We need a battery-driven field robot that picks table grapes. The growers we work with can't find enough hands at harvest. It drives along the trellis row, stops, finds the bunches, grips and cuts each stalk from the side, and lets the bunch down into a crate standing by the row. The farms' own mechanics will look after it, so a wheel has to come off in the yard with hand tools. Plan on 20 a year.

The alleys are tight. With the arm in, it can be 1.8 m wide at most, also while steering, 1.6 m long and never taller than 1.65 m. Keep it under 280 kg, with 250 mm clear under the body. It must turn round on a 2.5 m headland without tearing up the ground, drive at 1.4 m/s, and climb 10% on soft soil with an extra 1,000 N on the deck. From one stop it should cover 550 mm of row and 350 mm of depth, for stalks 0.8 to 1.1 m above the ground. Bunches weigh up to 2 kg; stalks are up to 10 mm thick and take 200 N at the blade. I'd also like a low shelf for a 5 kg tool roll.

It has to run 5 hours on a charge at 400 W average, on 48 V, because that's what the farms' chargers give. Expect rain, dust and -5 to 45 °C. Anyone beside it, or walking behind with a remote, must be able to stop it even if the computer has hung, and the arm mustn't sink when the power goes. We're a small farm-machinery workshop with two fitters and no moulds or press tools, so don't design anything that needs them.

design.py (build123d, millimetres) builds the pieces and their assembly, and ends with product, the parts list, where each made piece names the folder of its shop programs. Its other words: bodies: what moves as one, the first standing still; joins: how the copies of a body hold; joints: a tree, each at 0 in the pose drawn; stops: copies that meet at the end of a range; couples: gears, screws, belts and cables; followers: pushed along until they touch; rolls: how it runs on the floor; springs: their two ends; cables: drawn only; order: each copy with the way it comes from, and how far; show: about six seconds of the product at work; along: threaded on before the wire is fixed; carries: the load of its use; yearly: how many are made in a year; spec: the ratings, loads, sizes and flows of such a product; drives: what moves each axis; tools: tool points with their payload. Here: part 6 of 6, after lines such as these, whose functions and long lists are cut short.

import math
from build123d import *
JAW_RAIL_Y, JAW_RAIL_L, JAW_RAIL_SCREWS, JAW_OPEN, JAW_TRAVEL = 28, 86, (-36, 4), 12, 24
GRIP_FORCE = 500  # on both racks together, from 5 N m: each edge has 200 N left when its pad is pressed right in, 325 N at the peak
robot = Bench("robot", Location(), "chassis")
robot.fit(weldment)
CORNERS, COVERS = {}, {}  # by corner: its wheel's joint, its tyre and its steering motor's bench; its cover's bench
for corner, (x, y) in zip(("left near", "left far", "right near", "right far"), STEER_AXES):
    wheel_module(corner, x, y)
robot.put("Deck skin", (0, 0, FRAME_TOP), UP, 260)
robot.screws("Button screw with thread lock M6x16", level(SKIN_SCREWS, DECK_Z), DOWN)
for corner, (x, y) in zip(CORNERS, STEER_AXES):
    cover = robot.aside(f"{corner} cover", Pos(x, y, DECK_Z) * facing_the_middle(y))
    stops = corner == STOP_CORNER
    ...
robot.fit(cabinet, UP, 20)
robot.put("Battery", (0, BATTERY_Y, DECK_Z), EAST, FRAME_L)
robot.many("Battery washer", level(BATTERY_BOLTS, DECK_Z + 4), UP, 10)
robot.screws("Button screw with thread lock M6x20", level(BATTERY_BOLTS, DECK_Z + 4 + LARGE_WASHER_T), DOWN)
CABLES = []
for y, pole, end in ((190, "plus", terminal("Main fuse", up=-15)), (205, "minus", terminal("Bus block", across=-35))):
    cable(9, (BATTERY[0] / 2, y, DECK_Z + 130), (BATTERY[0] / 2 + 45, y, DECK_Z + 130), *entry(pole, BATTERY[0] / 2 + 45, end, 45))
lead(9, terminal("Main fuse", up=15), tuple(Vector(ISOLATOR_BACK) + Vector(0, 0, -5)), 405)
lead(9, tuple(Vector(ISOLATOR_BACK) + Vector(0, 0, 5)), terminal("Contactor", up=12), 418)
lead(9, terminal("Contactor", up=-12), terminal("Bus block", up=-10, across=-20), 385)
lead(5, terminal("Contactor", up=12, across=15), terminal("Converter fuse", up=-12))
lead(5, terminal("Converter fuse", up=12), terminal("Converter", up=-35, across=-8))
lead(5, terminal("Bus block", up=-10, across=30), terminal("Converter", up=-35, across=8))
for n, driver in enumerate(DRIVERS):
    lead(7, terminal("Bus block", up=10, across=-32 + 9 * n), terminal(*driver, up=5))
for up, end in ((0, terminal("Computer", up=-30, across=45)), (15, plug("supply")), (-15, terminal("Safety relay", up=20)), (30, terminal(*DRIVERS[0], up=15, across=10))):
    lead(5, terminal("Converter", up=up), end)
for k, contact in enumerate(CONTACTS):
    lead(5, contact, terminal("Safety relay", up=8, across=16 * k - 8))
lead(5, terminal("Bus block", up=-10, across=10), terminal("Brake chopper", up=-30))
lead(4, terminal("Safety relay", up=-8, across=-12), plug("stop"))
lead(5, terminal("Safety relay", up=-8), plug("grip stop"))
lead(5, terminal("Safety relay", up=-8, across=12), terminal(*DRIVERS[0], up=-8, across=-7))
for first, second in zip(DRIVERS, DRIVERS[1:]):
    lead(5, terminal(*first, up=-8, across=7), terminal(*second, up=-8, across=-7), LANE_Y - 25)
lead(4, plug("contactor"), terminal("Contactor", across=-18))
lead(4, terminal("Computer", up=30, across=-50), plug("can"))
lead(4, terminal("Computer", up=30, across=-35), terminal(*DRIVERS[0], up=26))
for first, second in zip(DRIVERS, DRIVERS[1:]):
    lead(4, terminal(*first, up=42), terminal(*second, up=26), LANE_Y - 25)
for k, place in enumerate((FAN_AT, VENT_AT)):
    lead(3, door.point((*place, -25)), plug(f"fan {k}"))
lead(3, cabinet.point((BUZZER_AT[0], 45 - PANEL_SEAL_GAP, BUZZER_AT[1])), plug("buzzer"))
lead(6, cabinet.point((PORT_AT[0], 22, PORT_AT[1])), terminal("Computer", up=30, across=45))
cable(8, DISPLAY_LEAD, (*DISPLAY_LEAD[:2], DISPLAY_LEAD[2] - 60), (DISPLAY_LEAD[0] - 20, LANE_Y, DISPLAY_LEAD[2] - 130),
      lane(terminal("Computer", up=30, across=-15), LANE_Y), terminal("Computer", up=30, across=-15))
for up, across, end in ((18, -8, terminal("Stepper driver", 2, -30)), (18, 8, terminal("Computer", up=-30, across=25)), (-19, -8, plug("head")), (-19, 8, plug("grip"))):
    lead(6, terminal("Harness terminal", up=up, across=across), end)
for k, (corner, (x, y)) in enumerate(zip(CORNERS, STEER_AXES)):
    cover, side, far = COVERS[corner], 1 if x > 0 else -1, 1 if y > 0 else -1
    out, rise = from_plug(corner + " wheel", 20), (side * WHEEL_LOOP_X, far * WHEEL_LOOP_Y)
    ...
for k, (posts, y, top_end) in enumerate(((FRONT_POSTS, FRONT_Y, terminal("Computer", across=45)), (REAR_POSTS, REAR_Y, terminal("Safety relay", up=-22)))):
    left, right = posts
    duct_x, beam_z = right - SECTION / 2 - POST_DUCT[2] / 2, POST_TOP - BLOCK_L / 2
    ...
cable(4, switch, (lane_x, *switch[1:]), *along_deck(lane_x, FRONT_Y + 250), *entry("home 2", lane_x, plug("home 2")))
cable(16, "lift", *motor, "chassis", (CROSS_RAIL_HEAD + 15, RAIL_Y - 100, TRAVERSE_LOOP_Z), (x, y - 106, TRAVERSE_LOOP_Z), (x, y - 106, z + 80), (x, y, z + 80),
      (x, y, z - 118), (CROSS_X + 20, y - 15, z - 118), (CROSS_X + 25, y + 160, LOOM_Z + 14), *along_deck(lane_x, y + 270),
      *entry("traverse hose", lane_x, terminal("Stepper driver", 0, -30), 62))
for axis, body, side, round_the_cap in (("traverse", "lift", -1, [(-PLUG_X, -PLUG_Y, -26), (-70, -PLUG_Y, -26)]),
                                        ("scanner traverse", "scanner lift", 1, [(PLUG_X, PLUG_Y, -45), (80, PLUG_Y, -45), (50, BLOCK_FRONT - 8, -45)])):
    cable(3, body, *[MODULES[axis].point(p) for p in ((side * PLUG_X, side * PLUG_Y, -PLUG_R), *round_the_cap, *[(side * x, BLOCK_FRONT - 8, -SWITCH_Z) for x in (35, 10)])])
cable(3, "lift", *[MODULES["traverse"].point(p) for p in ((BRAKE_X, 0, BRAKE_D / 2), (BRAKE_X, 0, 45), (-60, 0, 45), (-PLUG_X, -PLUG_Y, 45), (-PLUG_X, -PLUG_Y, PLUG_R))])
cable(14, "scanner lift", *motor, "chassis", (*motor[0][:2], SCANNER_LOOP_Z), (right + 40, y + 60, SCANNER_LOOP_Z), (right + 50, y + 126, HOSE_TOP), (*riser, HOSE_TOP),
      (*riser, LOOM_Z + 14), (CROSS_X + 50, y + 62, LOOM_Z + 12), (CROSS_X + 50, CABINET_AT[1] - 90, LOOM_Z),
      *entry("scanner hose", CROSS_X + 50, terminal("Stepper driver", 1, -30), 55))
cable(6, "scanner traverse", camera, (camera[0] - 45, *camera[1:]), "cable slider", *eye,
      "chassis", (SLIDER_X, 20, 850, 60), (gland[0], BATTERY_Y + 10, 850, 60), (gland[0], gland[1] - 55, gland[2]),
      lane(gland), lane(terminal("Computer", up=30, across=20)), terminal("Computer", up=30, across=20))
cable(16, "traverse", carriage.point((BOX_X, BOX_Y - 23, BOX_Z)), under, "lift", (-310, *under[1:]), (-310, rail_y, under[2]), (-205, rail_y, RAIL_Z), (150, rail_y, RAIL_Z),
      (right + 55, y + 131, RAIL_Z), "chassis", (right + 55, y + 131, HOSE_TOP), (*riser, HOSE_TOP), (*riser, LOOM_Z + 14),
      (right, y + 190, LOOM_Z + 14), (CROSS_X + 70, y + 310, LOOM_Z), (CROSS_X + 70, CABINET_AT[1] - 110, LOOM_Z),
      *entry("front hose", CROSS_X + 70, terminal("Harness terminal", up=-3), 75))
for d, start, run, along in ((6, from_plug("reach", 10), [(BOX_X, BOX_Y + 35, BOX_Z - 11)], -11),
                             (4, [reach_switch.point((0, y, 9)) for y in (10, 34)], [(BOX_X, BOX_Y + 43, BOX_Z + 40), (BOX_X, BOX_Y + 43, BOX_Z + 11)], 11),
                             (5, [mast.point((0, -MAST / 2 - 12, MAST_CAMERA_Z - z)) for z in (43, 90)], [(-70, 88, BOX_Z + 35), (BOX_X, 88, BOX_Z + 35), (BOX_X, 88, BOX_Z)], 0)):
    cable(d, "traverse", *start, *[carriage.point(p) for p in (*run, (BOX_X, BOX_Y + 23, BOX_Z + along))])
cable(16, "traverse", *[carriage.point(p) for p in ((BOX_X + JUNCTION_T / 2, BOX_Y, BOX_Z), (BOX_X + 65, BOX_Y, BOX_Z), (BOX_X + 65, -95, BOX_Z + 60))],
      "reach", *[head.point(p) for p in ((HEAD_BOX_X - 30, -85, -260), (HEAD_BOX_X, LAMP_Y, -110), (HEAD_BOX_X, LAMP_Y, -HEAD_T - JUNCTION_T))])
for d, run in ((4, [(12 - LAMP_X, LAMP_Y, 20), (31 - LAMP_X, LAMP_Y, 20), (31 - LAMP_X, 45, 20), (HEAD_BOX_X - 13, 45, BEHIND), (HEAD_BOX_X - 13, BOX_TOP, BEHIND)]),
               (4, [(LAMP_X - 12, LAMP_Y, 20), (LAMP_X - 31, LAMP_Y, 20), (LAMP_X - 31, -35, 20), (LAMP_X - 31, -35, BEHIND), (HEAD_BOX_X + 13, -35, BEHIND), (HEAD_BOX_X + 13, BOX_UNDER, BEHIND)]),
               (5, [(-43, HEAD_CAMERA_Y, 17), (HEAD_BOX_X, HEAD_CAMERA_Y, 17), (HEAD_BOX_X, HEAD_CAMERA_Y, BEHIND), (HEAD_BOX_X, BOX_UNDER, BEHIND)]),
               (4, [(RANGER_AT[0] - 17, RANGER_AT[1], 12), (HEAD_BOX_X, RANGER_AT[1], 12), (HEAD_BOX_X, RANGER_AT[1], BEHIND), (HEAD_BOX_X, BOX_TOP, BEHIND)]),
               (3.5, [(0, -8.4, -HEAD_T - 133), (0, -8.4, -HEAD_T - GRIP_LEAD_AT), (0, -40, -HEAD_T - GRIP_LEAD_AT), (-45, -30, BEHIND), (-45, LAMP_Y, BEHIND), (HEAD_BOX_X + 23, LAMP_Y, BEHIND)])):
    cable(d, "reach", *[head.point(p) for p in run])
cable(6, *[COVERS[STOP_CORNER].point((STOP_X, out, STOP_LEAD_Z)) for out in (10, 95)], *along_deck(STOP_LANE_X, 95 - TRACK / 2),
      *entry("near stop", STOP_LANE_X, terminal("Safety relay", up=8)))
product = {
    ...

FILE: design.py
    # 48 V, 80 A: battery > main fuse > isolator > contactor > bus block (branch fuses) > all nine drivers, on 16 mm2 and 4 mm2; minus returns by the bus block.
    # The brake chopper on the bus block takes what the motors feed back when the contactor is open.
    # 24 V, 15 A: isolator > converter fuse > converter > computer, safety relay, the control board's logic and the drivers' logic (along their CAN lead),
    # which stay on in a stop. The battery is charged at its own socket.
    # The three stop buttons, in series, and the radio stop open the safety relay's three contacts, with no software in between:
    #   1, 0.25 A: the contactor's coil, by the board's "stop" plug;
    #   2, 4.3 A: the only supply of the cutter's bridge, by the board's "grip stop" plug;
    #   3, 2.6 A: the only supply of the eight spring brakes, and the safe torque off of all nine drivers, on a lead of its own along the drivers.
    # Wheel servo with brake and encoder (25 A peak) and steering servo with encoder (13 A peak, held to 8.7 A): their corner driver, one plugged hybrid cable each.
    # Lift servos with brake and encoder (13 A peak): lift drivers, through the post ducts; the posts' home switches: control board.
    # Steppers with encoder (4 A), the home switch beside each, and the brakes of traverse and reach: stepper drivers; the reach's through the front hose.
    # Grip motor with encoder (2.8 A, held to 4.3 A by the board), lamps and range finder: control board; head and mast cameras: computer; all through the front hose.
    # Scanner camera, row camera, display and service port: computer. Fans and buzzer: control board. CAN: from the computer to the board and along the drivers.
    "cables": CABLES,
    "order": robot.steps,
    "carries": [{"on": ["Deck skin-1"], "newtons": 1000}],
    # In the last 85 mm of the traverse to the left, the controller draws the beam in only with the lift above 120, over the steering cover.
    "show": [{"move": {"roll": 500, "scanner lift": -190, "scanner traverse": 200, "cable slider": 180, "reach": -350}, "seconds": 1.1},
             {"move": {"lift": 330, "traverse": 300, "scanner traverse": -200, "cable slider": -10}, "seconds": 1},
             {"move": {"reach": 0}, "seconds": 0.7},
             {"move": {"grip": JAW_TRAVEL}, "seconds": 0.4},
             {"move": {"reach": -380, "lift": 40, "traverse": -200, "scanner lift": 0}, "seconds": 1.1},
             {"move": {"grip": 0}, "seconds": 0.3},
             {"move": {**{corner + " steer": 85 for corner in CORNERS}, "lift": 0, "traverse": 0, "scanner traverse": 0, "cable slider": 0}, "seconds": 0.9},
             {"move": {**{corner + " steer": 0 for corner in CORNERS}, "reach": 0}, "seconds": 0.8}],
    "spec": {
        "grams": 215000,
        "volts": 48, "watts": 400, "run_hours": 5, "use": "vehicle, outdoor", "celsius": [-5, 45],
        "work": [{"drive": "grip", "by": "motor", "out": "counter jaw", "travel": JAW_TRAVEL, "newtons": 200, "rated": GRIP_FORCE}],
        "loads": [{"on": "Jaw finger-1", "newtons": 20, "way": [0, 0, -1]}],
    },
}
